We've got a job from an air cargo handler who moves pallets and containers between roller lanes on both sides of an aisle. Forklifts do it now and damage the loads. They need a transfer car on floor rails that takes a load from one lane, carries it along, turns it end for end if its door faces the wrong way, and hands it to another lane. A load is one 10 ft unit (base 3,175 x 2,440 mm, up to 2.44 m high, 6,800 kg) or two 5 ft units that can be moved separately. We'd build 12 cars a year.

The site is fixed. The rails are DIN 536 A65 at 4,000 mm gauge, good for 70 kN a wheel. Lanes carry at 508 mm above the floor and run at 0.3 m/s. Their first rollers are 108 mm across, with faces 5,050 to 5,100 mm apart over the track. Some lanes have no motor, only rollers chained together, and the car has to work those too. Power is a four-pole conductor rail, 400 V and 63 A. Its contact face looks down from 3.45 m, about 2.15 m left of the track's middle. The parking bay is 8.5 m long. Travel is 1.75 m/s, reached within 7 s, and a half turn may take 25 s. People walk in the aisle, so it must stop before it touches anyone. It must also survive running into the end of the track at full speed. An attendant needs a place on board to drive it by hand. The shed is damp and unheated.

We're a welding shop, so no moulds, dies or casting patterns for a dozen cars, and pieces in our big frames can end up 3 mm off their place. It goes out by road: nothing wider than 2.5 m if you can manage it.

---

**Everything under 508 mm**

The load is 66.7 kN. I guess the empty car at 7 t, but the steel could bring it past 8 t, so I size for 15 t loaded. The lanes fix the width, so the drives must go under the deck, and the controls and attendant at one end.

For turning, a cross that lifts the load off fixed rollers would need a 7 t lift within this height, and gaps in the rollers. I turn the whole roller deck instead. The pallet's half diagonal is 2,002 mm, so the table gets a radius of 2,025 in a pit of 2,040.

From the floor up, the stack is 89 clearance, 180 cross member, 12 gap, 30 ring rail, 80 table frame, 20 bearing rail, 43 pillow block and 54 roller radius, which makes 508. The member flanges reach lower still, to 81.

A slewing bearing would need more than the 42 mm between member and table, and flat milled seats on two frames that sag. A rolled ring rail on eight steel wheels needs just those 42 mm, because the wheels sink between the cross members. Table and load put 86 kN on them, or 10.8 kN each. If only four bear, it is 22 kN, which a double-row 3208 bearing carries.

The cross members are S355 tube, 260 x 180 x 6. An outer one takes 10.8 kN at 1,255 mm from the wheel line: 13.5 kN m on 315 cm³, or 43 MPa. Sag matters more, about 2.6 mm at those forks from the payload alone. So I shim the forks until the table is level with the fixed rollers at half load, which leaves about 2 mm of step either way.

**Travel**

There are four 315 mm wheels. The right pair is flanged, with a 70 mm tread on the 65 mm head. The left pair is plain and floats 17 mm each way, so gauge errors jam nothing.

Reaching 1.75 m/s in 7 s takes 15 t x 0.25 m/s² = 3.8 kN, plus 1.5 kN of rolling drag at 1%. Two 5.5 kW gearmotors of 470 N m on the rear wheels give 2 x 470 / 0.1575 = 5.97 kN. At full speed the car holds 23 kJ, and the two buffers at each end take 20 kJ each over 600 mm.

**The turn**

Load and table have about 13,000 kg m². Reaching 9°/s in 2 s takes 1.0 kN m, and rolling drag up to 1.9 kN m. A 450 N m worm gearmotor through 24 and 200 teeth gives 3.6 kN m after losses. A half turn takes about 22 s. The hollow pivot centres the table and keeps it from lifting, but carries none of its weight. A slip ring under it feeds the table's motors.

**Getting loads on and off**

Twelve driven rollers lie on the table at a pitch of 266.7 mm. Each half has its own 1.1 kW motor, so two 5 ft units move separately. One motor pulls 185 / 0.054 = 3.4 kN, and a full pallet at 3% drag needs 2.0 kN. A round table leaves gaps toward the lanes, so two more driven rollers sit on the chassis at each side, with short idlers filling the corners. These edge rollers span 2,820 mm. Even with 8 mm walls they sag 3.7 mm under 7.4 kN, so the plates beside them lie 10 mm below. The side segments also hold two rows of free rollers lying across the others; no load passes that way.

For lanes without motors I consider a pusher, which needs over 3 m of stroke, and a shaft coupling, which needs exact parking. I choose two rubber tyres on a drum motor that swings out under the lane's first roller. The brief lets that roller's distance vary by 25 mm, so a stiff arm would either miss or jam. The arm hangs on a 30 mm square torsion bar of 42CrMo4, about 100 N m a degree. The last 13° wind it up to 1.3 kN m, or 234 MPa in shear. That presses the tyres on with roughly 7 kN after the linkage gives. The crank ends on dead centre, so the actuator needn't hold this.

Pins that rise 50 mm above the rollers stop the load. Two die springs per stop take 645 J. A pallet at 0.3 m/s has 306 J, and the table's two roller drives, at their peak of 280 N m, could add 2 x 280 / 0.054 = 10.4 kN over 32 mm, or 332 J. That would leave 7 J for the spin of rollers and motors, so the inverters hold these two drives to 185 N m, or 219 J. The rollers spin with 16 J. The motors turn at 150 rad/s, and with at most 0.004 kg m² each they add 90 J. Together that is 631 J. Photocells should halt the load 20 mm short, so the springs are for failures. Guides 2,490 apart and the stops keep any corner within 2,033 mm. That matters because the walking deck stands 48 mm above the rollers, with its edge at 2,040.

**Living with 3 mm of weld error**

Twelve cars a year and no patterns mean sawn tube and laser-cut plate, welded. Rim and ring rail are rolled in quarters. I put accuracy only where it's needed: the hub plate's bore and gear pilot are milled in one set-up after welding. The rest has room to give. The turn drive's slots set the backlash, the fork axles are shimmed, and idler spindles float 5 mm on one rib. Countersunk deck screws can't float, so each plate is clamped in place and its supports are drilled through it.

Support wheels, pivot and gears are C45, because they roll or rub. Roller tubes are hot-dip galvanised, since pallets would soon rub paint off in a damp shed. Treads are galvanised sheet, those on the table punched with dimples for a foothold. Frames are painted.

**Power, people and wiring**

Four posts and two cross beams carry the collector, beacon and sensors. The top beams leave 2,772 mm above the rollers. The feed runs down the rear left post and through a tray to the cabinet on the rear deck. Beside it are a standing desk with a joystick, and a railing. The attendant stands next to the turning load, so three safety rails run across this deck between the rear posts. They lie 102 mm clear of a load's corners, and a push of 500 N at the middle bends one by 23 mm. The widest cabinet door clears them by 10 mm. They hold back a body, but not an arm or a head: their gaps are up to 446 mm, and the top one ends 1,100 mm above the deck. Mesh on their table side, up past head height, is still missing. The load sensor above is taught with them in its view.

Laser scanners watch ahead and behind. They and the stop buttons open two line contactors and cut every inverter's torque, so all brakes close. The field is 5.5 m. Less 0.75 m of buffer and half a second of reaction, the brakes must manage 0.4 m/s².

**Assembly and service**

The chassis is welded with its flange joints bolted, then gets wheels, turn drive and slip ring and goes on the rails. Pivot and support wheels follow, and the table is lowered over them. Then come stops, friction drives, rollers and chains, then plates and decks, then the portals, safety rails, cabinet and desk, and after them the collector and the sensors outside the table. Two screws free a tread, and the deck panels over the travel drives lift out once the lowest safety rail is unbolted.

**Check against the brief**

- 6,800 kg: to be tested. The parts worked above carry it; a proof load must confirm the whole car.
- 2.44 m height: met, 332 mm to spare. Two 5 ft units: met, with a drive for each half of the table.
- Wheel load: met. With the whole load over one rail, a rear wheel sees about 57 kN of the 70 allowed.
- 508 mm, 0.3 m/s and rail gauge: met, but for the table's 2 mm of step and up to 3.7 mm of sag in the edge rollers. The roller motors give 150 / 27 x 0.054 = 0.30 m/s. Loads pass only with the table at 0° or 180°. Question to the buyer: may pallets meet such steps?
- Lane gap: met. The car is 5,027 mm over its screw heads at roller height, about 11 mm clear a side, less 2.5 mm of wheel play and 3 mm of weld error, which leaves over 5 mm. Higher up, a signal lamp on a bracket beside its post would reach 2,530 mm to the right of the middle, past the face of the closest lanes, where it could strike a waiting load. So the lamp sits on the front face of its post, inside the car's side.
- Lanes without motors: to be tested. With a friction of 0.4 I expect the tyres to slip at 2.1 kN, against 2.0 kN needed. That leaves only 5%. If damp takes the friction lower, the torsion bar must be made stiffer.
- Conductor rail: met. All motors and supplies together draw about 42 A of the 63, and the sprung shoes stand at 3,445 mm.
- Bay: met, 7.38 m over the buffers, of 8.5 m.
- Speed, 7 s and half turn: met by calculation, with 1,454 rpm at the travel motors, 5.97 kN against 5.3 and 22 s against 25.
- Stopping for people: to be tested, loaded and on damp rails.
- End of track: met for the buffers, 23 kJ against 40 kJ. Missed for the end stops' floor anchors, which the model doesn't have. Taking 23 kJ over 600 mm puts at least 19 kN on each stop, 234 mm above the floor, or 4.5 kN m. Anchors for that have to be chosen to suit the site's concrete, and tested.
- Hand driving: met for controls and access, open for guarding. The deck stands 556 mm above the floor, too high to climb in one, so two steps (556 / 3 = 185 mm a rise) hang between the right rear beams, with a handle on the post beside them, all within the car's sides. The buffer leaves 125 mm of toe room over the lower step. Nobody can reach the steps beside a lane, so the site must keep a place without lanes for boarding. The deck's sides are still open: it needs a gate over the steps and a rail on the left, round the rear corner to the cabinet.
- Damp shed: coatings chosen, life to be tested. The cabinet still lacks a heater against condensation.
- No moulds, dies or patterns: met, if the treads' dimples are punched with a stock tool.
- 3 mm weld error: to be tested. The ring rail isn't milled after welding, so some support wheels may carry more than their share. If one sees over 22 kN, the rail must be milled.
- Road width: missed. The chassis parts into pieces under 2 m wide, but the table stays whole at 4.05 m, because I want an unbroken ring rail and a hub milled true. It travels as a wide load. Question to the buyer: is that acceptable, or must I split the table?

Two other margins are thin: 7 mm between a pallet's corner and the deck, and 14 J in the stop springs. Guides, stops and deck each 3 mm off would leave nothing, so all three must be measured before the first turn. Springs a tenth soft would lose 64 J, so the inverters must hold the drives lower still; a full pallet needs only 2.0 of their 6.9 kN.

The table's release waits for the buyer's answers, the end stops' for their anchors, the safety rails' for their mesh, the rear deck's for its gate and side rail, and the cabinet's for its heater.

design.py (build123d, millimetres) builds the pieces and their assembly, and ends with product, the parts list, where each made piece names the folder of its shop programs. Part 1 of 6:

FILE: design.py
"""Rail-guided transfer vehicle for air cargo pallets, with a roller turntable.

x runs across the rails, y along them, z up; the origin is on the floor under the turntable's centre.
"""
import math
import re
from collections import Counter
from functools import cache

from build123d import *


# ---------------------------------------------------------------- sizes
# Stock sections: width, height and, if hollow, wall
GIRDER_FLANGE = (200, 12)
GIRDER_WEB = (10, 210)
BEAM = (160, 160, 5)
MEMBER = (260, 180, 6)
LEG = (140, 140, 6)
BRACE = (80, 140, 4)
POST = (140, 80, 4)
CROSS_BEAM = (80, 80, 5)
BEARER = (60, 60)
EDGE_BEARER = (40, 60)
JOIST = (60, 40, 5)
END_BEARER = (40, 40, 3)
BEARING_RAIL = (60, 20)
TIE = (80, 80, 6)
RING_RAIL = (80, 30)
SIDE_GUIDE = (40, 30)
HANDRAIL = (30, 30, 3)
TOE_BOARD = (5, 75)
STILE = (50, 6)
SENSOR_BAR = (50, 10)
SPACER_POST = (30,)
SADDLE = (130, 20)
STOP_BLOCK = (100, 80)
TORSION_BAR = (30, 30)
SQUARE, FREE_SQUARE = TORSION_BAR[0] + 0.1, TORSION_BAR[0] + 1.5  # the broached holes that it fits, and the cut one that it only passes
SEAM_GAP = 0.3  # the most that joined pieces stand apart
WELD_PLAY = 3  # how far a welded piece may stand off its place
NIP = 4  # between a driven roller and a fixed edge beside it; 5 at most keeps fingers out

# Levels
CONVEY = 508  # standard height of air cargo roller decks
ROLLER_D, ROLLER_WALL, EDGE_WALL = 108, 5, 8
ROLLER_Z = CONVEY - ROLLER_D / 2
STUB_D, SWING_D, PILLOW_SET = 30, 40, 20
PILLOWS = {STUB_D: (42.9, 117.5, 16.5, 152, 40), SWING_D: (49.2, 126, 19, 175, 48)}  # SY 30 and SY 40: centre height, bolts, foot, length, width
PILLOW_H, PILLOW_BOLTS = PILLOWS[STUB_D][:2]
FRAME_TOP = ROLLER_Z - PILLOW_H
FRAME_LOW = FRAME_TOP - BEARING_RAIL[1] - TIE[1]
TIE_Z, TIE_TOP = FRAME_LOW + TIE[1] / 2, FRAME_LOW + TIE[1]
GIRDER_TOP = FRAME_TOP - EDGE_BEARER[1]
GIRDER_H = GIRDER_WEB[1] + 2 * GIRDER_FLANGE[1]
GIRDER_Z = GIRDER_TOP - GIRDER_H / 2
WEB_LOW = GIRDER_Z - GIRDER_WEB[1] / 2
MEMBER_TOP = FRAME_LOW - RING_RAIL[1] - 12
MEMBER_Z, CABLE_WAY_Z = MEMBER_TOP - MEMBER[1] / 2, MEMBER_TOP - 70
BEAM_Z, BEAM_TOP = GIRDER_TOP + BEAM[1] / 2, GIRDER_TOP + BEAM[1]
JOIST_Z, JOIST_TOP = BEAM_TOP + JOIST[1] / 2, BEAM_TOP + JOIST[1]
PLATE_T = 5  # tread plate, drawn without its rolled pattern
DECK = JOIST_TOP + PLATE_T
PLATE_LOW = CONVEY - 10
PLATE_TOP = PLATE_LOW + PLATE_T
EDGE_LOW = PLATE_LOW - PLATE_T  # the edge plates lie 10 under their rollers, which sag 3.7 under a full pallet

# Track and travel
GAUGE, RAIL_H = 4000, 75  # crane rail DIN 536 A65; on site it is butt-welded, clipped down and grouted
TRACK_START, RAIL_LENGTH = -6300, 5450
END_STOP_H, STRIKE_T = 280, 15
TRAVEL = (-2700, 300)  # the drawn piece of track
WHEEL_D, WHEEL_Y = 315, 2050
AXLE_Z = RAIL_H + WHEEL_D / 2
BLOCK_TOP, BLOCK_BOLTS = 425, (90, 390)
WHEEL_SEAT, HUB_END = (64, 90), 102  # a bearing's two faces and the end of the hub, from the middle of the wheel
BLOCK_CLIP, HUB_CLIP = (144, 4), (76.5, 2.5)  # circlips DIN 472 140 and DIN 471 80: diameter of the groove, thickness
PROP_W, PROP_T, DOUBLER_T, CARRIER_H = 230, 12, 10, 120  # the plates at both ends of a wheel carrier, and its height
TRAVEL_BOX_X, TORQUE_ARM, TORQUE_BOLTS = 1765, 260, 142
TORQUE_ARM_IN, TORQUE_BUSH_L, TORQUE_LUG_T = 111, 60, 20  # from the middle of the gearbox to that of its arm; length of the bush; thickness of the lug
TORQUE_EYE = (60.3, 5, 50)  # diameter, wall and length of the tube that holds the bush
WHEEL_KEY, GEARBOX_KEY = (18, 100, 23, 0), (14, 100, 19.5, GAUGE / 2 - TRAVEL_BOX_X)  # width, length, floor and middle of the seat
BUFFER_X, BUFFER_OUT, BUFFER_BOLTS = 2335, 690, 108

# Chassis
HALF_WIDTH, FRONT, REAR = 2500, -2650, 3350
GIRDER_X = 2235
GIRDER_LENGTH, GIRDER_Y = REAR - FRONT - 40, (FRONT + REAR) / 2
WEB_IN, WEB_OUT = GIRDER_X - GIRDER_WEB[0] / 2, GIRDER_X + GIRDER_WEB[0] / 2
BEAM_YS = (FRONT + BEAM[0] / 2, -FRONT - BEAM[0] / 2, REAR - BEAM[0] / 2)
BEAM_IN = -FRONT - BEAM[0]
SPLIT, FLANGE_T, CAP_T = 575, 20, 5  # the car parts at x = +-SPLIT for transport
BEAM_FLANGE_Z = BEAM_Z - 25
BEAM_BOLTS = [(y, z) for y in (-115, 115) for z in (-95, 0, 95)]
INNER_Y, OUTER_Y = 480, 1570  # cross members
MEMBER_YS = (-OUTER_Y, -INNER_Y, INNER_Y, OUTER_Y)
SPLICE_T, WELD_LAND, MEMBER_BOLTS = 25, 8, [(y, z) for y in (-160, 160) for z in (-62, 0, 62)]
MEMBER_CAP_T = 8
MEMBER_END = GIRDER_X - GIRDER_FLANGE[0] / 2 - MEMBER_CAP_T
BAY = 2 * INNER_Y - MEMBER[0]  # between the inner cross members
PROP_Y = OUTER_Y + MEMBER[0] / 2
LEG_X, LEG_H = 1790, 220
BRACE_START = (660, -2590)
LANE, LANE_WALL_T = 1470, 8  # half the width of the sunken lane
DECK_EDGE, DECK_CORNER, BEARER_GAP = 2200, 2290, 210
DECK_TABS = [(750 * k, -2240) for k in (-1, 0, 1)]
PLATFORM_Y = 2880  # the panels over the travel drives lift out in front of this seam
JOIST_XS = (400, 750, 1500, 2150)
STEP_X, STEP_D, STEP_T = 2440, 115, 8  # the boarding steps hang outside the buffer: middle, depth, thickness of their cheeks
STEP_YS = (STEP_T / 2 - FRONT, REAR - BEAM[0] - STEP_T / 2)  # the cheeks, on the facing sides of the two rear beams
TRUNK_XS = (-180, -120, -60, 0, 60, 120, 240)  # cable holes in the middle members
EDGE_CABLE_X, POCKET, TRAY, TRAY_SCREW_X = 1520, 50, (200, 30, 4), 2165
WEB_HOLES = [(2990 + 24 * k, 145 + 14 * k) for k in range(5)]  # y and z of the cable holes in the girders

# Turntable
TABLE_R, RIM_T, PIT_R, KERB_T, EDGING = 2025, 6, 2040, 5, 40
LEAD_IN, LEAD_ANGLE = 3, 15  # the bevel over which a load comes onto the table
RIM_IN, PIT_OUT = TABLE_R - RIM_T, PIT_R + KERB_T
LANE_ANGLE = math.degrees(math.asin(LANE / PIT_OUT))
SPLIT_ANGLE = math.degrees(math.acos(SPLIT / PIT_R))
SIDE_Y, INNER_BEAM_Y = 1200, 560
BEARING_RAIL_Y = SIDE_Y - (TIE[0] - BEARING_RAIL[0]) / 2
HUB_TIE_X, GEAR_TIE_X, END_TIE_X, SHORT_TIE_X = 267, 560, 1480, 1200
RING_R, SUPPORT_D, SUPPORT_ANGLES, FORK_BOLTS = 1490, 125, (30, 60), 170
SUPPORT_Z = FRAME_LOW - RING_RAIL[1] - SUPPORT_D / 2
SUPPORT_BORE, SUPPORT_SEAT, SUPPORT_W, CIRCLIP_D = 40, 80, 30.2, 83.5  # ball bearing 3208 and its circlip
SUPPORT_FIT = 0.02  # the outer ring turns under the load, so its seat is N7
SHIM_T = 3  # under each fork, chosen so that the table is level with the edge rollers under half its load
FORK_LOW = WEB_LOW + SHIM_T
SUPPORT_STACK, FORK_INSIDE, CHEEK_T = 50, 54, 12  # over a wheel's spacers, and between the welded cheeks; shims fill the rest
SEAT_W, SEAT_ROOTS = 270, (INNER_Y + MEMBER[0] / 2, OUTER_Y - MEMBER[0] / 2)  # the seats of the forks, and y where they meet their members
SEAT_TOP = MEMBER_TOP - 9  # of the pivot and the turn drive
PIVOT_D, PIVOT_BORE, PIVOT_SPIGOT, PIVOT_BOLTS, THRUST_BOLTS = 110, 70, 100, 160, 90
BUSH_D, HUB_D, HUB_BOLTS, HUB_PLATE_T, SPIGOT_PLAY = 130, 170, 205, 15, 0.08
HUB_H, BUSH_L, BUSH_LIP = 88, 80, 6
THRUST_GAP = 8  # over the bush: the forks' shims raise the table, and the pivot sinks with the loaded chassis
MODULE, RING_TEETH, PINION_TEETH, GEAR_T, BACKLASH = 6, 200, 24, 25, 0.4
PINION_X = MODULE * (RING_TEETH + PINION_TEETH) / 2
RING_BORE, PILOT_D, PINION_BORE, PINION_RECESS = 1010, 1009.8, (45, 14, 3.8), 13.5
GEAR_BOLTS = [(350, 410), (450, 300)]  # in each quarter
TURN_BOLTS = (100, 130)
INDEX_R, INDEX_Z, INDEX_GAP, INDEX_OUT, INDEX_L = 1950, MEMBER_TOP + 18, 3, 25, 60  # the vane's radius; a switch's axis, gap, stand-out and length
INDEX_ANGLE = math.degrees(math.asin(INNER_BEAM_Y / INDEX_R))
VANE_W, VANE_T, SPLITTER_Y = 12, 6, -265
JUNCTION_Y, TIE_CABLE_Y = 270, 120
SLIP_D, SLIP_DRUM, SLIP_BOLTS, SLIP_FLATS = 160, 100, 196, 56
DRIVER_Y, DRIVER_Z, DRIVER_T, DRIVER_SCREWS = -140, 435, 4, 36  # the fork that turns the slip ring

# Roller deck
CHAIN_PITCH, SPROCKET_TEETH, SPROCKET_R = 19.05, 11, 38  # roller chain ISO 606 12B-1
SPROCKET_BORE, SPROCKET_KEY = 35, (10, 40, 12.5, 31)
STUB_SEAT, DISC_T, DISC_SETS = 50, 12, (12, 112)  # two discs hold each stub, so far inside the tube
PITCH = 14 * CHAIN_PITCH
ROLLER_XS = [(k + 0.5) * PITCH for k in range(6)]
TABLE_ROLLER, EDGE_ROLLER = 2200, 2660
EDGE_XS = (2420 - PITCH, 2420)
CHAIN_ROWS, SPROCKET_SET, BEARING_OUT = (18, 46), 32, 80  # from the end of the tube
BEARER_Y, BEARER_XS = EDGE_ROLLER / 2 + BEARING_OUT, (2050, 2504)
MOTOR_H, MOTOR_FOOT, MOTOR_SEAT_T, MOTOR_FEET = 80, 13, 12, [(x, y) for x in (-80, 80) for y in (-25, -125)]
TABLE_MOTOR_Z, EDGE_MOTOR_Z = FRAME_LOW + MOTOR_SEAT_T + MOTOR_H, 268
TABLE_MOTOR_X, EDGE_LINKS = 3 * PITCH, 36  # each table motor has a chain to either neighbour, each edge motor two side by side
EDGE_CENTRES = (EDGE_LINKS - SPROCKET_TEETH) / 2 * CHAIN_PITCH
EDGE_MOTOR_X = EDGE_XS[0] - math.sqrt(EDGE_CENTRES ** 2 - (ROLLER_Z - EDGE_MOTOR_Z) ** 2)
HANGER_X, HANGER_T, HANGER_YS = 210, 15, (870, 985)  # the bolts of a table motor's seat lie under the next treads
TREAD_W, TREAD_T, TREAD_TOP, EDGE_TREAD_POSTS = 150, 3, CONVEY - 18, 900
IDLER_D, IDLER_WINDOW = 89, 76
IDLER_Z = CONVEY - IDLER_D / 2
END_IDLER, TIP_IDLER = (1745, 1350), (1910, 400)  # distance from the centre, length
LONG_IDLER, SHORT_IDLER, IDLER_START = (1470, 1050), (1740, 620), 40
EDGE_IDLER = (1940, 1100)  # x and y of its middle
EDGE_RIB_X, EDGE_RIB_T, LANE_LUG_X = 2069, 6, 1800
EDGE_PLATE_X, COVER_LAP = EDGE_XS[0] - math.sqrt((ROLLER_D / 2 + NIP) ** 2 - (EDGE_LOW - ROLLER_Z) ** 2), 40
END_BEARER_X = 1548
FASCIA, FASCIA_LIP = (80, 42, 4), 35  # height, upper flange and thickness; lower flange. Both end within 5 of the roller
FASCIA_LENGTH, FASCIA_SCREWS, FASCIA_BRACKET_Y = 2770, (2720, 30), 450
FASCIA_Z = PLATE_LOW - FASCIA[0] / 2
GUARD_SCREWS = (-15, 15)  # above the middle of an edge bearer's end
COVER_AT, COVER_T, COVER_SCREWS = (EDGE_XS[1] + 20, 430), 3, (90, 90)
GUIDE_Y = 1265  # 2490 between the guides and 3215 between the stops keep the corners of a 10 ft pallet inside the kerb
FLARE_X, FLARE_LENGTH, FLARE_ANGLE, FLARE_R = 1020, 460, 10, 200  # each end of a guide opens by 80
GUIDE_SCREWS = [(k * PITCH, max(0, abs(k) * PITCH - FLARE_X) * math.tan(math.radians(FLARE_ANGLE))) for k in range(-5, 6)]
SEGMENT_POSTS = [k * PITCH for k in (-4, -1, 1, 4)]
SEGMENT_LUGS, END_LUGS, SKIRT_LUGS = (50, 80, 100, 130), (-28, -11, 11, 28), (-35, -18, 18, 35)  # degrees

# Load stops and friction drives
STOP_X, STOP_D, STOP_TOP = 1630, 45, CONVEY + 50
STOP_BAR, STOP_SPIGOT = (70, 20), (40, 15)  # width and thickness; diameter and length of the ends that are welded into it
STOP_LEG_D, STOP_LEG_L, STOP_LEG_Y = 50, 130, 470
STOP_GUIDE_D, GUIDE_LEAD_IN, STOP_BLOCK_H, STOP_SHELF_T = 60, 1, 90, 15
SPRING_D, SPRING_FREE, SPRING_PRELOAD, CUSHION = 63, 152, 6, 32
SPRING_L = SPRING_FREE - SPRING_PRELOAD
ROD_D, STROKE_SLEEVE, SPRING_PLATE_T = 30, (38, 6), 12
CRANK, CRANK_T, CRANK_BOSS, CRANK_PIN = 30, 15, 25, 16
YOKE_SLOT = 38  # each way: more than the cushion gives, and enough to push a leg clear of the crank pin and its key
STOP_BAR_Z, STOP_CRANK_Z = PLATE_LOW - 14, FRAME_LOW + PILLOW_H
STOP_CRANK_Y, STOP_BEARING_Y, STOP_HUB_Y, STOP_FEET = 385, 330, 50, (140, 110)  # a crank lifts the bar beside each leg
CREEP_X, HALT_X, DECK_CELL_Z = 5 * PITCH, 3175 / 2, 375
ACTUATOR_H, ACTUATOR_D, ACTUATOR_SHAFT, ACTUATOR_FEET = 60, 160, 35, [(x, y) for x in (-70, 70) for y in (25, 135)]
SWING_X, SWING_Z, SWING_ARM, SWING_BOSS = 2415, 325, 160, 40
SWING_ANGLE = 101  # the tyres meet a lane's roller of 108, 25 to 50 from the car's side, at about 88; the rest winds up the torsion bar
SWING_BEARINGS, ARM_T, ARM_END, ARM_TUBE, SWING_START = (-330, 330, 1770), 25, 50, (60.3, 5), -360
SWING_ACTUATOR_X, SWING_ACTUATOR_Y, SWING_CRANK_Z = 2385, 1860, 615
PEDESTAL_T, PEDESTAL_PLATE_T = 15, 20  # the link pulls on them with 12 kN at every swing
PEDESTAL_YS = (SWING_ACTUATOR_Y + PEDESTAL_T / 2, SWING_ACTUATOR_Y + ACTUATOR_D - PEDESTAL_T / 2)
LEVER, LEVER_T, LEVER_START, SWING_CRANK_T, SWING_CRANK_BOSS, SHAFT_OUT = 120, 25, -56, 25, 35, 30
LINK_T, LINK_BUSH, LINK_PIN_L, LINK_PIN_SUNK = 12, 18, 20, 7
DRUM_D, TYRE_D, DRUM_L, DRUM_END = 138, 165, 410, 35  # length over the shoulders of the axle, and of the flats at each end
ARM_Y = DRUM_L / 2 + WELD_PLAY + ARM_T / 2
ARM_FORK = (20.2, 16 - SWING_ARM, 5.5)  # for the flats of the axle: width, upper end, corner radius
# From the crank's axis to the lever's eye, stowed and swung out: the crank stands on dead centre at both
STOWED, SWUNG = (Vector(SWING_X - SWING_ACTUATOR_X, SWING_Z - SWING_CRANK_Z) + Vector(LEVER, 0).rotate(Axis.Z, LEVER_START + a) for a in (0, SWING_ANGLE))
SWING_CRANK, LINK = (STOWED.length - SWUNG.length) / 2, (STOWED.length + SWUNG.length) / 2
LINK_TILT, CRANK_TURN = STOWED.get_angle(Vector(0, -1)), round(180 + STOWED.get_angle(SWUNG))

# Overhead frame
POST_X, POST_Y, TOP = 2380, 2410, 3360
FOOT, FOOT_BOLTS = (250, 110), (196, 56)
POST_LOW = GIRDER_TOP + 32
POST_HOLES = (450, 3040)  # cable holes
FEED_OUT, FEED_LUG_ZS = 20, (670, 1315)  # the feed cable, on the rear left post
CORNER_Y, CORNER_Z = POST_Y - POST[1] / 2, TOP - POST[1]
KNEE = 500
CROSS_Y, CROSS_Z, CROSS_BOLTS = 2240, 3150, (56, 120)
CROSS_END = POST_X - POST[0] / 2
SAFETY_RAIL, SAFETY_RAIL_Y, SAFETY_RAIL_ZS, SAFETY_BOLTS = (40, 60, 5), 2155, (620, 1120, 1626), 90  # between a turning load's corners and the widest cabinet door
BOXES = {"feed": (-2130, 280, 200), "fuse": (-1815, 190, 150), "radio": (-1505, 290, 150)}  # x, width, height
MAST_X, MAST_Z = -1945, (2830, 3420)
COLLECTOR_X, COLLECTOR_Z = -2110, 3335
LUG_H, LUG_SENSOR = 58, 35
PHOTOCELL_ZS, HOOK_YS, STOP_BUTTON_Z, LAMP_Z = (2040, 2780, 3260), (-1700, -1300, -400, 550), 1150, 880
GAP_CELL_Z = CONVEY + 12  # a beam along each edge of the car sees a load that bridges to a lane
POST_CELL = (45, 1260)  # on the left front post: inward from its middle, height

# Fittings under the front beam and on the rear platform
BAR_XS, BAR_Y, BAR_Z = (-335, 410), -2520, 200
BAR_UNITS = {"flag": (-275, 75), "reader": (-70, 115), "sounder": (200, 270)}  # x, width
SCANNER_X, SCANNER_SCREWS, SCANNER_PLUG = -445, [(-72, -25), (72, -25)], (0, 92, 95)
RATING_AT = (-40, -15)  # on the front beam
MARKER = (JOIST[0] / 2 - HALF_WIDTH, 3040, 1170)
RAILING_XS, RAILING_Y, RAILING_TOP, KNEE_RAIL_Z = [1150 + 445 * k for k in range(4)], REAR + HANDRAIL[0] / 2, 1480, 1015
DESK_X, DESK_Y, DESK_LOW, DESK_PLATE_T = 1405, 3000, 1330, 10
DESK_W, DESK_D, DESK_FRONT, DESK_SLOPE = 550, 300, 170, 20
DESK_BOLTS, DESK_TOP_BOLTS = (60, 150), (260, 150)
DESK_BACK = DESK_FRONT + DESK_D * math.tan(math.radians(DESK_SLOPE))
LID_SCREWS = (DESK_W - 48, 240)
BUTTONS, JOYSTICK, DESK_STOP = [(-200 + 55 * k, 0) for k in range(4)], (50, 0), (180, -30)

# Cabinet
SEAMS = (-1850, -1300, -750, -200, 350, 1095)
HINGE_SIDES = (-1, 1, -1, 1, 1)  # of each door: left or right
CABINET_X, CABINET_W = (SEAMS[0] + SEAMS[-1]) / 2, SEAMS[-1] - SEAMS[0]
DOOR_Y, DOOR_DEPTH, CABINET_H, CABINET_D, SHEET, LIP = 2920, 22, 1475, 400, 2, 30
CABINET_FRONT = DOOR_Y + DOOR_DEPTH
CABINET_Y, CABINET_BACK, CABINET_Z = CABINET_FRONT + CABINET_D / 2, CABINET_FRONT + CABINET_D, DECK + CABINET_H / 2
STILE_IN = DOOR_DEPTH + 3  # from the face of the doors; the stiles lap behind the lips of floor and roof
HINGE_GAP, LOCK_GAP, LOCK_IN, HINGE_PITCH = 20, 2, 45, 620
WINDOW, WINDOW_AT, WINDOW_SCREWS = (255, 1095), (-40, 0), [(x, y) for x in (-115, 115) for y in (-500, 0, 500)]
HANDLE_AT = (-950, 1595)
NAME_PLATE, NAME_PLATE_AT = (150, 70), (-15, 595)  # over the window
CABINET_BOLTS = [(x, y) for x in (-1555, -695, 695) for y in (3000, 3260)]
EYES = [(x, CABINET_Y + y) for x in (SEAMS[0] + 60, *(SEAMS[k] + side * 45 for k in (2, 4) for side in (-1, 1)), SEAMS[-1] - 60) for y in (-120, 120)]
BACK_SCREWS = [(700 * k, z) for k in range(-2, 3) for z in (18 - CABINET_H / 2, CABINET_H / 2 - 18)]
UPRIGHT_XS, UPRIGHT_ZS = (SEAMS[0] + 70, *(x + 30 for x in SEAMS[1:-1]), SEAMS[-1] - 70), (-350, 0, 350)  # the posts of the mounting plate and their screws
PANEL_LUG_Z, PANEL_LUG_T = CABINET_H / 2 - 58, 5
UPRIGHT_SCREWS, PANEL_LUG_SCREWS = ([(x - CABINET_X, z) for x in UPRIGHT_XS for z in zs] for zs in (UPRIGHT_ZS, (-PANEL_LUG_Z, PANEL_LUG_Z)))
PANEL_Y = CABINET_BACK - HANDRAIL[1] - 3  # face of the mounting plate
HANDLE_SOCKET = 18
SIGNAL_X, POWER_X, ENTRY_Y, ENTRY, STRIP_W = -1125, 40, 3050, (640, 170), 600  # cable entries
SIGNAL_LINES = {  # diameter, and lane in the tray
    "left encoder": (8, 4), "left swing": (12, 1), "overhead": (10, 4), "left stop": (7, 2), "scanner": (7, 4), "flag": (6, 4), "reader": (6, 4), "sounder": (6, 4),
    "turn encoder": (8, 4), "index": (6, 4), "load stops": (12, 4), "desk": (12, 0), "right stop": (7, 2), "right encoder": (8, 4), "right swing": (12, 1),
    "corner scanner": (7, 3), "lamp": (6, 4), "rear scanner": (7, 3)}
POWER_LINES = {
    "feed": (20, 3), "left drum": (9, 0), "left travel": (16, 2), "left edge": (12, 4), "turn": (12, 4), "left rollers": (12, 4), "right edge": (12, 4),
    "right rollers": (12, 4), "right drum": (9, 0), "right travel": (16, 2), "earth": (8, 4)}
LINES = {name: (middle + pitch * (k - (len(lines) - 1) / 2), *lines[name])
         for lines, middle, pitch in ((SIGNAL_LINES, SIGNAL_X, 34), (POWER_LINES, POWER_X, 55)) for k, name in enumerate(lines)}
SMALL_GLANDS, LARGE_GLANDS = ([(x, WEB_HOLES[lane][0]) for x, d, lane in LINES.values() if (d > 13) == large] for large in (False, True))
ROWS = (800, 1120, 1540, 1830)  # undersides of the rows of switchgear
SWITCHGEAR = {  # width, height, depth; row; x of each
    "plc": ((380, 130, 120), 2, [-1560]),
    "safety relay": ((135, 100, 115), 3, [-1665]),
    "control supply": ((70, 125, 130), 3, [-1515]),
    "fuses": ((70, 110, 100), 3, [-1395, 170]),
    "power supply": ((125, 125, 130), 3, [-40]),
    "isolator": ((90, 110, 100), 2, [HANDLE_AT[0]]),
    "breakers": ((360, 90, 75), 3, [-1025, 650]),
    "contactors": ((55, 115, 130), 1, [-1120, -980]),
    "terminals": ((STRIP_W, 60, 55), 0, [SIGNAL_X, POWER_X]),
    "travel inverters": ((140, 295, 200), 1, [-590, -370]),
    "resistors": ((120, 200, 90), 2, [-590, -370]),
    "inverters": ((90, 230, 170), 1, [-70, 80, 230, 500, 650, 800, 950]),
    "brake contactors": ((270, 80, 90), 2, [POWER_X]),
    "filter": ((90, 200, 150), 2, [-1170]),
}
BOARD, BOARD_T, BOARD_AT = (240, 90), 1.6, (-1560, 1165)
BOARD_HOLES = [(57 * k, y) for k in range(-2, 3) for y in (-39, 39)]
BOARD_TERMINALS = {"supply": (-94, 38), "plc": (106, 38), "actuators": [(52 * k - 83, -38) for k in range(4)]}
BOARD_POSTS = [(BOARD_AT[0] + x, BOARD_AT[1] + y) for x, y in BOARD_HOLES]
FAN_DROP, FAN_W, FAN_SCREWS = 390, 255, (230, 230)

S235, S355, C45, DC01, DX51 = "mild steel S235", "structural steel S355", "steel C45", "steel DC01", "galvanised steel DX51D"
YELLOW, BLUE, NAVY, RED, OXIDE = "#e9a10c paint", "#2f66c4 paint", "#1c2a78 paint", "#b3261e paint", "#7a2a1c paint"
WHITE, GREY, DARK, BLACK, ZINC, EARTH = "#eceeee paint", "#b4bcbc plastic", "#3a3d42 paint", "black plastic", "zinc steel", "green plastic"

X, Y, Z = Vector(1, 0, 0), Vector(0, 1, 0), Vector(0, 0, 1)
CUT = Mode.SUBTRACT

# ---------------------------------------------------------------- the list of pieces
PIECES = {}


def title(make):
    return re.sub(r"\bm(?=\d)", "M", make.__name__[5:].replace("_", " ").capitalize())


def made(material=S355, finish=YELLOW, **more):
    """Lists a piece that the shop makes."""
    def listed(make):
        PIECES[title(make)] = {"folder": make.__name__[5:], "material": material, "finish": finish, **more}
        return cache(make)
    return listed


def bought(name, finish=ZINC, **more):
    """Lists a standard part, or a part of a unit that is sold as such."""
    def listed(make):
        PIECES[title(make)] = {"bought": name, "finish": finish, **more}
        return cache(make)
    return listed


def threads(d, pitch, starts, run, male=False):
    return [{"male": male, "d": d, "pitch": pitch, "from": list(p), "to": list(Vector(p) + run)} for p in starts]


# ---------------------------------------------------------------- patterns, sketches and features
def grid(dx, dy, x=0, y=0):
    return [(x + a * dx / 2, y + b * dy / 2) for a in (-1, 1) for b in (-1, 1)]


def pair(dx, x=0, y=0):
    return [(x - dx / 2, y), (x + dx / 2, y)]


def polar(r, degrees):
    return r * math.cos(math.radians(degrees)), r * math.sin(math.radians(degrees))


def circle_of(d, count, start=45):
    return [polar(d / 2, start + 360 * k / count) for k in range(count)]


def chord(r, offset):
    return math.sqrt(r * r - offset * offset)


def ears(width, x=0, y=0):
    """The two screw holes of a housing of that width."""
    return pair(width + 16, x, y)


def rect(w, h, r=0, at=(0, 0)):
    with BuildSketch() as s:
        with Locations(at):
            RectangleRounded(w, h, r) if r else Rectangle(w, h)
    return s.sketch


def span(x0, x1, y0, y1, r=0):
    return rect(abs(x1 - x0), abs(y1 - y0), r, ((x0 + x1) / 2, (y0 + y1) / 2))


def disc(d, *places):
    with BuildSketch() as s:
        with Locations(*places or [(0, 0)]):
            Circle(d / 2)
    return s.sketch


def hexagon(flats):
    with BuildSketch() as s:
        RegularPolygon(flats / 2, 6, major_radius=False)
    return s.sketch


def outline(*corners):
    """A polygon; a corner with a third number is rounded by it."""
    with BuildSketch() as s:
        with BuildLine():
            Polyline(*[c[:2] for c in corners], close=True)
        make_face()
        for c in corners:
            if len(c) > 2:
                fillet(s.vertices().sort_by_distance((*c[:2], 0))[0], c[2])
    return s.sketch


def lobes(a, ra, b, rb):
    """Two circles and the tangents between them: a slot, a link, a lever."""
    a, b = Vector(a), Vector(b)
    way = (b - a).normalized()
    angle = math.degrees(math.acos((ra - rb) / (b - a).length))
    left, right = way.rotate(Axis.Z, angle), way.rotate(Axis.Z, -angle)
    with BuildSketch() as s:
        with BuildLine():
            ThreePointArc(a + left * ra, a - way * ra, a + right * ra)
            Line(a + right * ra, b + right * rb)
            ThreePointArc(b + right * rb, b + way * rb, b + left * rb)
            Line(b + left * rb, a + left * ra)
        make_face()
    return s.sketch


def channel(w, h, t, r):
    """The section of a sheet folded to a U, with its back on y = 0; a negative h folds it down."""
    s = math.copysign(t, h)
    return outline((-w / 2, h), (-w / 2, 0, r + t), (w / 2, 0, r + t), (w / 2, h), (w / 2 - t, h), (w / 2 - t, s, r), (t - w / 2, s, r), (t - w / 2, h))


def gear(teeth):
    """Involute teeth of 20 degrees, one of them on +X; under the base circle they follow the path of the hob's corner."""
    pitch_r, pressure = MODULE * teeth / 2, math.radians(20)
    base_r, root_r, tip_r = pitch_r * math.cos(pressure), pitch_r - 1.25 * MODULE, pitch_r + MODULE
    corner = (math.pi * MODULE / 2 + BACKLASH) / 2 - 1.25 * MODULE * math.tan(pressure)
    involute = lambda r: math.tan(math.acos(base_r / r)) - math.acos(base_r / r)

    def half(r):
        if r < base_r:
            fillet_width = 0.1 * MODULE * ((base_r - r) / (base_r - root_r)) ** 2
            return 180 / teeth - math.degrees(math.acos(root_r / r) - (chord(r, root_r) - corner + fillet_width) / pitch_r)
        return math.degrees((math.pi * MODULE / 2 - BACKLASH) / (2 * pitch_r) + involute(pitch_r) - involute(r))

    stretches = [(root_r, base_r), (base_r, tip_r)] if root_r < base_r else [(root_r, tip_r)]
    edges = []
    for middle in (360 * k / teeth for k in range(teeth)):
        flank = lambda r, side: polar(r, middle + side * half(r))
        edges += [Edge.make_spline([Vector(flank(low + (high - low) * (k / 4) ** 2, side)) for k in range(5)]) for side in (-1, 1) for low, high in stretches]
        edges.append(Edge.make_three_point_arc(flank(tip_r, -1), polar(tip_r, middle), flank(tip_r, 1)))
        edges.append(Edge.make_three_point_arc(flank(root_r, 1), polar(root_r, middle + 180 / teeth), polar(root_r, middle + 360 / teeth - half(root_r))))
    return Face(Wire.combine(edges)[0])


def slab(sketch, start, end, plane=Plane.XY, mode=Mode.ADD):
    """Extrudes a sketch between two levels of a plane, in the part being built."""
    extrude(plane.offset(start) * sketch, amount=end - start, dir=plane.z_dir, mode=mode)


def plate(sketch, t):
    slab(sketch, -t / 2, t / 2)


def pierce(sketch, plane=Plane.XY):
    slab(sketch, -400, 400, plane, CUT)


def holes(d, places=((0, 0),), plane=Plane.XY):
    pierce(disc(d, *places), plane)


def slots(d, places, play):
    """Holes that leave so much play each way along X."""
    for x, y in places:
        pierce(lobes((x - play, y), d / 2, (x + play, y), d / 2))


def top_holes(d, places):
    """Holes in the upper half of a section."""
    slab(disc(d, *places), 0, 100, mode=CUT)


def sunk_holes(places):
    """Holes for ISO 10642 M6 screws, in a tread plate that lies on z = 0."""
    with Locations(*[(x, y, PLATE_T) for x, y in places]):
        CounterSinkHole(3.4, 6.75, PLATE_T + 1, 90)


def turned(*profile, mode=Mode.ADD, angle=360):
    """Revolves a profile of (diameter, z) about Z."""
    revolve(Plane.XZ * outline(*[(d / 2, z) for d, z in profile]), Axis.Z, angle, mode=mode)


def ring(outside, inside, z0, z1, angle=360):
    turned((inside, z0), (outside, z0), (outside, z1), (inside, z1), angle=angle)


def stock(section, x0, x1, mitres=(0, 0)):
    """A length of bar or hollow section along X; a mitre leans an end toward +X on the +Y side."""
    if len(section) == 3:
        w, h, wall = section
        slab(rect(w, h, 1.5 * wall), x0 - w, x1 + w, Plane.YZ)
        slab(rect(w - 2 * wall, h - 2 * wall, 0.5 * wall), x0 - w, x1 + w, Plane.YZ, CUT)
    else:
        w = section[0]
        slab(rect(*section) if len(section) == 2 else disc(w), x0 - w, x1 + w, Plane.YZ)
    a, b = (w * math.tan(math.radians(m)) for m in mitres)
    slab(outline((x0 - a, -w), (x1 - b, -w), (x1 + b, w), (x0 + a, w)), -200, 200, mode=Mode.INTERSECT)


def keyed_bore(d, width, depth, plane=Plane.XY):
    """A bore with a DIN 6885 keyway toward +X."""
    holes(d, plane=plane)
    pierce(span(0, d / 2 + depth, -width / 2, width / 2), plane)


def key_seat(width, length, floor, middle, plane=Plane.YZ):
    """The pocket of a DIN 6885 A key in a shaft."""
    half = (length - width) / 2
    slab(lobes((0, middle - half), width / 2, (0, middle + half), width / 2), floor, floor + 20, plane, CUT)


def housing(w, h, d, r=4):
    """A bought housing that stands on z = 0, with two ears for M5 screws."""
    slab(rect(w + 32, min(h - 2 * r, 24), 3), 0, 5)
    holes(5.5, ears(w))
    slab(rect(w, h, r), 0, d)


def motor(d, start, end, plane):
    """A finned motor, with the cowl of its fan and brake at the far end."""
    cowl = start + 0.6 * (end - start)
    slab(outline(*[polar(d / 2 - 9 * (k % 4 > 1), 7.5 * k) for k in range(48)]), start, cowl, plane)
    slab(disc(d), cowl, end, plane)


# ---------------------------------------------------------------- standard parts
HEX = {10: (16, 6.4), 12: (18, 7.5), 16: (24, 10), 20: (30, 12.5)}  # across flats, height of the head
CAP = {3: (5.5, 2.5), 5: (8.5, 4), 6: (10, 5), 8: (13, 6), 10: (16, 8), 16: (24, 14)}  # head, key


def hex_bolt(d, length):
    with BuildPart() as p:
        slab(hexagon(HEX[d][0]), 0, HEX[d][1])
        slab(disc(d), -length, 0)
    return p.part


def cap_screw(d, length):
    with BuildPart() as p:
        turned((0, -length), (d, -length), (d, 0), (CAP[d][0], 0), (CAP[d][0], d), (0, d))
        slab(hexagon(CAP[d][1]), 0.45 * d, d, mode=CUT)
    return p.part


def nut(d, flats, height):
    with BuildPart() as p:
        slab(hexagon(flats), 0, height)
        holes(d)
    return p.part


def lock_nut(d, flats, height, collar):
    with BuildPart() as p:
        add(nut(d, flats, height))
        turned((d, height), (0.94 * flats, height), (0.8 * flats, height + collar), (d, height + collar))
    return p.part


def grommet(bore, hole, wall):
    half = [(bore, wall / 2 + 1.5), (hole + 4, wall / 2 + 1.5), (hole + 4, wall / 2), (hole, wall / 2)]
    with BuildPart() as p:
        turned(*half, *[(d, -z) for d, z in reversed(half)])
    return p.part


def gland(thread, flats, bore):
    with BuildPart() as p:
        turned((0, -10), (thread, -10), (thread, 0), (flats - 2, 0), (flats - 2, 20), (bore + 3, 26), (0, 26))
        for z in (0, 11):
            slab(hexagon(flats), z, z + 6)
        holes(bore)
    return p.part


def key(width, height, length):
    """Lies along Z, with its underside on x = 0."""
    half = (length - width) / 2
    with BuildPart() as p:
        slab(lobes((0, -half), width / 2, (0, half), width / 2), 0, height, Plane.YZ)
    return p.part


def sleeve(outside, inside, length):
    with BuildPart() as p:
        ring(outside, inside, 0, length)
    return p.part


def circlip(outside, inside, t):
    with BuildPart() as p:
        ring(outside, inside, 0, t, 330)
    return p.part


def shoulder_screw(length):
    with BuildPart() as p:
        turned((0, -18), (12, -18), (12, 0), (CRANK_PIN - 0.05, 0), (CRANK_PIN - 0.05, length), (24, length), (24, length + 11), (0, length + 11))
        slab(hexagon(8), length + 5, length + 11, mode=CUT)
    return p.part


@bought("ISO4017 M20x110")
def make_bolt_m20x110():
    return hex_bolt(20, 110)


@bought("ISO4017 M20x80")
def make_bolt_m20x80():
    return hex_bolt(20, 80)


@bought("ISO4017 M20x65")
def make_bolt_m20x65():
    return hex_bolt(20, 65)


@bought("ISO4017 M20x50")
def make_bolt_m20x50():
    return hex_bolt(20, 50)


@bought("ISO4017 M16x35")
def make_bolt_m16x35():
    return hex_bolt(16, 35)


@bought("ISO4017 M16x30")
def make_bolt_m16x30():
    return hex_bolt(16, 30)


@bought("ISO4017 M12x35")
def make_bolt_m12x35():
    return hex_bolt(12, 35)


@bought("ISO4017 M12x30")
def make_bolt_m12x30():
    return hex_bolt(12, 30)


@bought("ISO4017 M12x25")
def make_bolt_m12x25():
    return hex_bolt(12, 25)


@bought("ISO4017 M10x50")
def make_bolt_m10x50():
    return hex_bolt(10, 50)


@bought("ISO4017 M10x30")
def make_bolt_m10x30():
    return hex_bolt(10, 30)


@bought("ISO4762 M16x30")
def make_screw_m16x30():
    return cap_screw(16, 30)


@bought("ISO4762 M10x25")
def make_screw_m10x25():
    return cap_screw(10, 25)


@bought("ISO4762 M8x20")
def make_screw_m8x20():
    return cap_screw(8, 20)


@bought("ISO4762 M6x12")
def make_screw_m6x12():
    return cap_screw(6, 12)


@bought("ISO4762 M5x16")
def make_screw_m5x16():
    return cap_screw(5, 16)


@bought("ISO4762 M5x12")
def make_screw_m5x12():
    return cap_screw(5, 12)


@bought("ISO4762 M3x6")
def make_screw_m3x6():
    return cap_screw(3, 6)


@bought("ISO4026 M6x6")
def make_set_screw():
    with BuildPart() as p:
        turned((0, -6), (4, -6), (6, -5), (6, 0), (0, 0))
        slab(hexagon(3), -2, 0, mode=CUT)
    return p.part


@bought("ISO7380 M8x12")
def make_button_screw():
    with BuildPart() as p:
        turned((0, -12), (8, -12), (8, 0), (14, 0), (14, 0.7), (12.7, 1.8), (10, 3.3), (6, 4.4), (0, 4.4))
        slab(hexagon(5), 1.8, 5, mode=CUT)
    return p.part


@bought("ISO10642 M6x16")
def make_deck_screw():
    with BuildPart() as p:
        turned((0, -16), (6, -16), (6, -3.72), (13.44, 0), (0, 0))
        slab(hexagon(4), -2.6, 0, mode=CUT)
    return p.part


@bought("shoulder screw ISO 7379 16 x 12, M12", "blackened steel", material="steel", threads=threads(12, 1.75, [(0, 0, 0)], -18 * Z, True))
def make_crank_pin():
    return shoulder_screw(12)


@bought(f"shoulder screw ISO 7379 16 x {LINK_PIN_L}, M12", "blackened steel", material="steel", threads=threads(12, 1.75, [(0, 0, 0)], -18 * Z, True))
def make_link_pin():
    return shoulder_screw(LINK_PIN_L)


@bought("ISO7040 M20")
def make_nut_m20():
    return lock_nut(20, 30, 18, 6)


@bought("ISO4035 M16")
def make_thin_nut_m16():
    return nut(16, 24, 8)


@bought("ISO4032 M12")
def make_nut_m12():
    return nut(12, 18, 10.8)


@bought("ISO7040 M10")
def make_nut_m10():
    return lock_nut(10, 16, 8.4, 3)


@bought("ISO4032 M6")
def make_nut_m6():
    return nut(6, 10, 5.2)


@bought("wedge-lock washer pair M16", material="steel")
def make_lock_washer_m16():
    return sleeve(25.4, 17, 3.4)


@bought("wedge-lock washer pair M10", material="steel")
def make_lock_washer_m10():
    return sleeve(16.6, 10.7, 2.5)


@bought("blind rivet nut M5, flush head", material="steel", threads=threads(5, 0.8, [(0, 0, 0)], -11 * Z))
def make_rivet_nut():  # drawn without the bulge that setting gives it
    return sleeve(7, 5, -11)


@bought("earth weld stud M6 x 16 with a contact flange", "copper", material=S235, threads=threads(6, 1, [(0, 0, 2)], 14 * Z, True))
def make_earth_stud():
    with BuildPart() as p:
        turned((0, 0), (14, 0), (14, 2), (6, 2), (6, 16), (0, 16))
    return p.part


@bought("ring terminal M6 for an earth lead", "copper", material="copper")
def make_ring_lug():
    with BuildPart() as p:
        slab(lobes((0, 0), 7, (14, 0), 3), 0, 2)
        slab(disc(9, (0, 4)), 12, 24, Plane.YZ)
        holes(6.4)
    return p.part


@bought("cable gland M20 x 1.5, for 6 to 13 mm", GREY, grams=12, threads=threads(20, 1.5, [(0, 0, 0)], -10 * Z, True))
def make_gland_m20():
    return gland(20, 24, 13)


@bought("cable gland M32 x 1.5, for 13 to 21 mm", GREY, grams=30, threads=threads(32, 1.5, [(0, 0, 0)], -10 * Z, True))
def make_gland_m32():
    return gland(32, 36, 21)


@bought("back nut M20 x 1.5", GREY, grams=3, threads=threads(20, 1.5, [(0, 0, 0)], 6 * Z))
def make_back_nut_m20():
    return nut(20, 26, 6)


@bought("back nut M32 x 1.5", GREY, grams=7, threads=threads(32, 1.5, [(0, 0, 0)], 7 * Z))
def make_back_nut_m32():
    return nut(32, 41, 7)


@bought("cable grommet 20.5 x 25 x 6", "black rubber", material="rubber EPDM")
def make_grommet():
    return grommet(20.5, 25, 6)


@bought("cable grommet 20.5 x 25 x 4", "black rubber", material="rubber EPDM")
def make_post_grommet():
    return grommet(20.5, 25, 4)


@bought("cable grommet 12.5 x 16 x 10", "black rubber", material="rubber EPDM")
def make_web_grommet():
    return grommet(12.5, 16, 10)


@bought("ISO2338 12x70", "steel")
def make_pin_12x70():
    return sleeve(12, 0, 70)


@bought("ISO2338 8x50", "steel")
def make_pin_8x50():
    return sleeve(8, 0, 50)


@bought("parallel key DIN 6885 A 18x11x100", "steel", material="steel")
def make_wheel_key():
    return key(18, 11, 100)


@bought("parallel key DIN 6885 A 14x9x100", "steel", material="steel")
def make_gearbox_key():
    return key(14, 9, 100)


@bought("parallel key DIN 6885 A 10x8x40", "steel", material="steel")
def make_sprocket_key():
    return key(10, 8, 40)


# ---------------------------------------------------------------- shapes that many pieces share
def cut_length(section, x0, x1, mitres=(0, 0)):
    with BuildPart() as p:
        stock(section, x0, x1, mitres)
    return p.part


def flat(sketch, t, *drilled):
    """A plate about z = 0; drilled: a diameter and its places, as often as needed."""
    with BuildPart() as p:
        plate(sketch, t)
        for d, places in drilled:
            holes(d, places)
    return p.part


def arc(inside_r, t, height, angle):
    """A rolled strip that starts on +X."""
    with BuildPart() as p:
        ring(2 * (inside_r + t), 2 * inside_r, 0, height, angle)
    return p.part


def spacer_post(length, thread, section=SPACER_POST):
    with BuildPart() as p:
        stock(section, 0, length)
        slab(disc(thread), length - 20, length, Plane.YZ, CUT)
    return p.part


CENTRE = [(0, 0)]


# ---------------------------------------------------------------- track
@bought("crane rail DIN 536 A65, 5.45 m", "steel", material="steel", grams=235000)
def make_rail():
    half = [(87.5, 0), (87.5, 10), (19, 20, 6), (19, 45), (32.5, 52), (32.5, RAIL_H, 6)]
    with BuildPart() as p:
        slab(outline(*half, *[(-c[0], *c[1:]) for c in reversed(half)]), 0, RAIL_LENGTH, Plane.YZ)
    return p.part


@made()
def make_end_stop_base():
    return flat(rect(260, 300, 10), 15, (18, grid(200, 240)))


@made()
def make_end_stop_post():
    return cut_length(LEG, 0, END_STOP_H)


@made()
def make_strike_plate():
    return flat(rect(LEG[0], 110, 5), STRIKE_T)


# ---------------------------------------------------------------- chassis
@made()
def make_upper_flange():
    return cut_length(GIRDER_FLANGE, -GIRDER_LENGTH / 2, GIRDER_LENGTH / 2)


@made()
def make_lower_flange():
    with BuildPart() as p:
        stock(GIRDER_FLANGE, -GIRDER_LENGTH / 2, GIRDER_LENGTH / 2)
        holes(8, [(ENTRY_Y - GIRDER_Y, GIRDER_X - TRAY_SCREW_X)])
    return p.part


@made()
def make_girder_web():
    with BuildPart() as p:
        stock(GIRDER_WEB, -GIRDER_LENGTH / 2, GIRDER_LENGTH / 2)
        holes(16, [(y - GIRDER_Y, z - GIRDER_Z) for y, z in WEB_HOLES], Plane.XZ)
    return p.part


@made()
def make_buffer_plate():
    return flat(rect(2 * (BUFFER_X - WEB_IN), GIRDER_H), 20, (76, CENTRE), (12, circle_of(BUFFER_BOLTS, 4)))


@made()
def make_outer_member():
    with BuildPart() as p:
        stock(MEMBER, SPLIT + SPLICE_T, MEMBER_END)
        holes(25, [(EDGE_CABLE_X, CABLE_WAY_Z - MEMBER_Z)], Plane.XZ)
    return p.part


@made()
def make_member_cap():  # hangs its member on both flanges of the girder
    half = MEMBER[0] / 2 + WELD_LAND
    return flat(span(-half, half, MEMBER_TOP - MEMBER[1] - WELD_LAND, GIRDER_TOP, 5), MEMBER_CAP_T)


@made()
def make_middle_member():
    with BuildPart() as p:
        stock(MEMBER, SPLICE_T - SPLIT, SPLIT - SPLICE_T)
        holes(25, [(x, CABLE_WAY_Z - MEMBER_Z) for x in TRUNK_XS], Plane.XZ)
    return p.part


def splice_flange(hole):
    """Stands out all round the member, so that a fillet weld takes in its top and bottom walls."""
    w, h = MEMBER[0] / 2, MEMBER[1] / 2
    quarter = [(195, h - 2, 8), (w + 20, h - 2), (w + WELD_LAND, h + WELD_LAND)]
    half = [*quarter, *[(-c[0], *c[1:]) for c in reversed(quarter)]]
    with BuildPart() as p:
        plate(outline(*half, *[(-c[0], -c[1], *c[2:]) for c in half]), SPLICE_T)
        pierce(rect(200, 120, 30))
        holes(hole, MEMBER_BOLTS)
    return p.part


@made()
def make_member_flange():
    return splice_flange(22)


@made()
def make_tapped_flange():
    return splice_flange(20)


@made()
def make_outer_beam():
    return cut_length(BEAM, SPLIT + FLANGE_T, HALF_WIDTH - CAP_T)


@made()
def make_middle_beam():
    return cut_length(BEAM, FLANGE_T - SPLIT, SPLIT - FLANGE_T)


@made()
def make_front_middle_beam():
    with BuildPart() as p:
        stock(BEAM, FLANGE_T - SPLIT, SPLIT - FLANGE_T)
        top_holes(5, pair(90, *RATING_AT))
    return p.part


@made()
def make_beam_flange():
    return flat(rect(300, 270, 8), FLANGE_T, (22, BEAM_BOLTS), (22, CENTRE))  # the middle hole vents the beam


@made()
def make_beam_cap():
    return flat(rect(*BEAM[:2], 7.5), CAP_T)


@made()
def make_step_cheek():  # laps down the side of a rear beam
    return flat(span(-STEP_D / 2, STEP_D / 2, DECK / 3 - 35, BEAM_TOP - 10, 5), STEP_T)


@made(S235)
def make_boarding_step():  # folded from tread plate, and cut to the gap between its cheeks
    half = (STEP_YS[1] - STEP_YS[0] - STEP_T) / 2
    with BuildPart() as p:
        slab(channel(STEP_D, -30, PLATE_T, PLATE_T), -half, half, Plane.YZ)
    return p.part


@made()
def make_leg():
    return cut_length(LEG, 0, LEG_H)


@made()
def make_leg_cap():
    return flat(rect(*LEG[:2], 9), CAP_T, (8, CENTRE))

@made()
def make_brace():
    run = -OUTER_Y - MEMBER[0] / 2 - BRACE_START[1]
    return cut_length(BRACE, 0, run * math.sqrt(2), (0, -45))


@made()
def make_tube_cap():
    return flat(rect(*POST[:2], 6), CAP_T)


@made(S235)
def make_wheel_carrier():
    with BuildPart() as p:
        slab(channel(200, CARRIER_H, 10, 15), PROP_Y + PROP_T, BEAM_IN - DOUBLER_T, Plane.YZ)
        holes(17.5, grid(*BLOCK_BOLTS[::-1], WHEEL_Y))
    return p.part


@made()
def make_carrier_prop():  # laps down the side wall of the cross member, so that the chassis hangs from the carrier in that wall's own plane
    return flat(span(-PROP_W / 2, PROP_W / 2, MEMBER_TOP - MEMBER[1] + 12, BLOCK_TOP + CARRIER_H, 10), PROP_T)


@made()
def make_carrier_doubler():  # spreads the carrier's other end over the whole wall of the beam
    return flat(span(-PROP_W / 2, PROP_W / 2, GIRDER_TOP + 5, BLOCK_TOP + CARRIER_H, 10), DOUBLER_T)


@made()
def make_torque_lug():
    root = OUTER_Y + MEMBER[0] / 2 - WHEEL_Y + TORQUE_ARM
    return flat(outline((root, -85), (35, -35, 20), (35, 35, 20), (-35, 35), (root, 20)), TORQUE_LUG_T, (20, CENTRE))


def support_seat(k):
    """Stands out from the side of a cross member, between two gussets."""
    root = SEAT_ROOTS[k] - polar(RING_R, SUPPORT_ANGLES[k])[1]
    return flat(span(-SEAT_W / 2, SEAT_W / 2, math.copysign(120, -root), root), 20, (16, circle_of(FORK_BOLTS, 2, SUPPORT_ANGLES[k] + 90)))


@made()
def make_inner_seat():
    return support_seat(0)


@made()
def make_outer_seat():
    return support_seat(1)


@made()
def make_seat_gusset():
    return flat(outline((0, 0), (200, 0), (200, 12), (12, 130), (0, 130)), 6)


@made()
def make_pivot_seat():
    return flat(rect(360, BAY), 20, (PIVOT_SPIGOT, CENTRE), (12, circle_of(PIVOT_BOLTS, 6, 0)), (8, circle_of(SLIP_BOLTS, 4)), (5, ears(40, 0, SPLITTER_Y)))


@made()
def make_turn_drive_seat():  # its slots set the backlash
    with BuildPart() as p:
        plate(outline((-72, -150), (-50, -BAY / 2), (110, -BAY / 2), (110, BAY / 2), (-50, BAY / 2), (-72, 150)), 12)
        slots(90.5, CENTRE, 3)
        slots(13.5, grid(*TURN_BOLTS), 3)
    return p.part


def motor_feet(roller):
    return [(x, roller / 2 - 15 + y) for x, y in MOTOR_FEET]


@made()
def make_edge_motor_seat():
    return flat(span(-105, 105, *SEAT_ROOTS), MOTOR_SEAT_T, (12, motor_feet(EDGE_ROLLER)))


@made()
def make_edge_bearer():
    with BuildPart() as p:
        stock(EDGE_BEARER, *BEARER_XS)
        top_holes(12, [hole for x in EDGE_XS for hole in pair(PILLOW_BOLTS, x)])
        slab(disc(8, *[(0, z) for z in GUARD_SCREWS]), BEARER_XS[1] - 10, BEARER_XS[1], Plane.YZ, CUT)
    return p.part


@made()
def make_bearing_shelf():
    with BuildPart() as p:
        stock(BEARER, WEB_OUT, BEARER_XS[1])
        top_holes(12, pair(PILLOWS[SWING_D][1], SWING_X))
    return p.part


@made()
def make_shelf_rib():  # ties a shelf to the web and the upper flange
    return flat(span(WEB_OUT, WEB_OUT + 80, SWING_Z - PILLOWS[SWING_D][0], GIRDER_TOP - GIRDER_FLANGE[1], 8), PEDESTAL_T)


@made()
def make_inner_stiffener():  # from flange to flange, behind each bearing shelf and under each cheek of a pedestal
    out, half = GIRDER_FLANGE[0] / 2 - 15, GIRDER_WEB[1] / 2
    return flat(outline((0, 10 - half), (10, -half), (out, -half), (out, half), (10, half), (0, half - 10)), 8)


@made()
def make_outer_stiffener():  # under each cheek of a pedestal; the cables along the girder pass its narrow foot
    out, half = GIRDER_FLANGE[0] / 2 - 10, GIRDER_WEB[1] / 2
    return flat(outline((0, 10 - half), (10, -half), (35, -half), (35, -25, 20), (out, 50, 20), (out, half), (10, half), (0, half - 10)), PEDESTAL_T)


@made()
def make_pedestal():  # two of these cheeks stand across the whole flange, each over its stiffeners
    top, half = SWING_CRANK_Z - ACTUATOR_H - PEDESTAL_PLATE_T, GIRDER_FLANGE[0] / 2
    return flat(outline((GIRDER_X - half + 10, GIRDER_TOP), (GIRDER_X + half - 5, GIRDER_TOP), (GIRDER_X + half - 5, GIRDER_TOP + 25, 30), (SWING_ACTUATOR_X + 75, top - 15),
                        (SWING_ACTUATOR_X + 75, top), (SWING_ACTUATOR_X - 95, top), (GIRDER_X - half + 10, GIRDER_TOP + 15)), PEDESTAL_T)


@made()
def make_pedestal_plate():
    return flat(span(-185, 85, 0, ACTUATOR_D, 5), PEDESTAL_PLATE_T, (10, ACTUATOR_FEET))


@made(S235)
def make_lane_wall():  # a chain cover lies on its low end
    inner, step = chord(PIT_OUT, LANE), MEMBER_END - 8
    return flat(outline((inner, MEMBER_TOP), (step, MEMBER_TOP), (step, GIRDER_TOP), (BEARER_XS[1], GIRDER_TOP), (BEARER_XS[1], PLATE_LOW),
                        (DECK_EDGE, PLATE_LOW), (DECK_EDGE, JOIST_TOP), (inner, JOIST_TOP)), LANE_WALL_T, (90, [COVER_AT]), (6, grid(*COVER_SCREWS, *COVER_AT)))


@made(S235)
def make_bearing_cover():
    return flat(rect(112, 112, 8), COVER_T, (6.6, grid(*COVER_SCREWS)))


@made(S235)
def make_chain_guard():  # screwed to the end of an edge bearer; the fascia's screws pass its slots
    with BuildPart() as p:
        plate(span(EDGE_ROLLER / 2 + NIP, LANE + LANE_WALL_T, GIRDER_TOP, PLATE_TOP, 3), CAP_T)
        holes(9, [(BEARER_Y, FRAME_TOP - EDGE_BEARER[1] / 2 + z) for z in GUARD_SCREWS])
        slots(9, grid(*FASCIA_SCREWS, 0, FASCIA_Z)[2:], WELD_PLAY)
    return p.part


@made(S235)
def make_side_fascia():  # its flanges close the nip of the outer roller, and it carries the tips of the chain covers
    h, depth, t = FASCIA
    with BuildPart() as p:
        slab(channel(h, -depth, t, t), -FASCIA_LENGTH / 2, FASCIA_LENGTH / 2, Plane.YZ)
        slab(span(-FASCIA_LENGTH, FASCIA_LENGTH, -h, 0), -depth, -FASCIA_LIP, mode=CUT)
        holes(30, [(400 * k, 0) for k in range(-3, 4)])
        holes(8, grid(*FASCIA_SCREWS))
    return p.part


@made()
def make_fascia_bracket():  # reaches from the girder under the roller, so that a foot on the fascia can't close the gap
    tip, neck, seat = BEARER_XS[1] - FASCIA[2], ROLLER_Z - ROLLER_D / 2 - 7, PLATE_LOW - FASCIA[0]
    return flat(outline((WEB_IN, GIRDER_TOP), (tip - 50, GIRDER_TOP), (tip, neck), (tip, seat), (tip - 28, seat), (tip - 50, neck, 20), (WEB_OUT + 40, neck),
                        (WEB_IN, GIRDER_TOP + 12)), 8)


@made(S235)
def make_skirt():
    return arc(PIT_R, KERB_T, EDGE_LOW - MEMBER_TOP, 2 * LANE_ANGLE)


@made(S235)
def make_outer_kerb():
    return arc(PIT_R, KERB_T, JOIST_TOP - MEMBER_TOP, SPLIT_ANGLE - LANE_ANGLE - 0.1)


@made(S235)
def make_middle_kerb():
    return arc(PIT_R, KERB_T, JOIST_TOP - FRAME_TOP, 180 - 2 * SPLIT_ANGLE)


def joist_ends(x, edge):
    """From the kerb or the lane wall to the bearer at that edge of the deck."""
    return max(chord(PIT_OUT, min(x, PIT_OUT)), LANE + LANE_WALL_T), abs(edge) - JOIST[0]


def joist_screws(x, edge):
    start, end = joist_ends(x, edge)
    return start + 80, end - 80, *[PLATFORM_Y - 30, PLATFORM_Y + 30] * (edge > 0)


def joist(x, edge):
    """Drilled and tapped right through once it is welded in, from the holes of the panel that lies on it."""
    start, end = joist_ends(x, edge)
    mitre = math.degrees(math.asin(x / PIT_OUT)) if start > LANE + LANE_WALL_T else 0
    with BuildPart() as p:
        stock(JOIST, start, end, (mitre, 0))
        holes(6, [(y, 0) for y in joist_screws(x, edge)])
    return p.part


@made(S235)
def make_front_middle_joist():
    return joist(JOIST_XS[0], FRONT)


@made(S235)
def make_front_kerb_joist():
    return joist(JOIST_XS[1], FRONT)


@made(S235)
def make_front_joist():
    return joist(JOIST_XS[2], FRONT)


@made(S235)
def make_rear_middle_joist():
    return joist(JOIST_XS[0], REAR)


@made(S235)
def make_rear_kerb_joist():
    return joist(JOIST_XS[1], REAR)


@made(S235)
def make_rear_joist():
    return joist(JOIST_XS[2], REAR)


@made(S235)
def make_platform_joist():
    return cut_length(JOIST, BEAM_IN, REAR - JOIST[0])
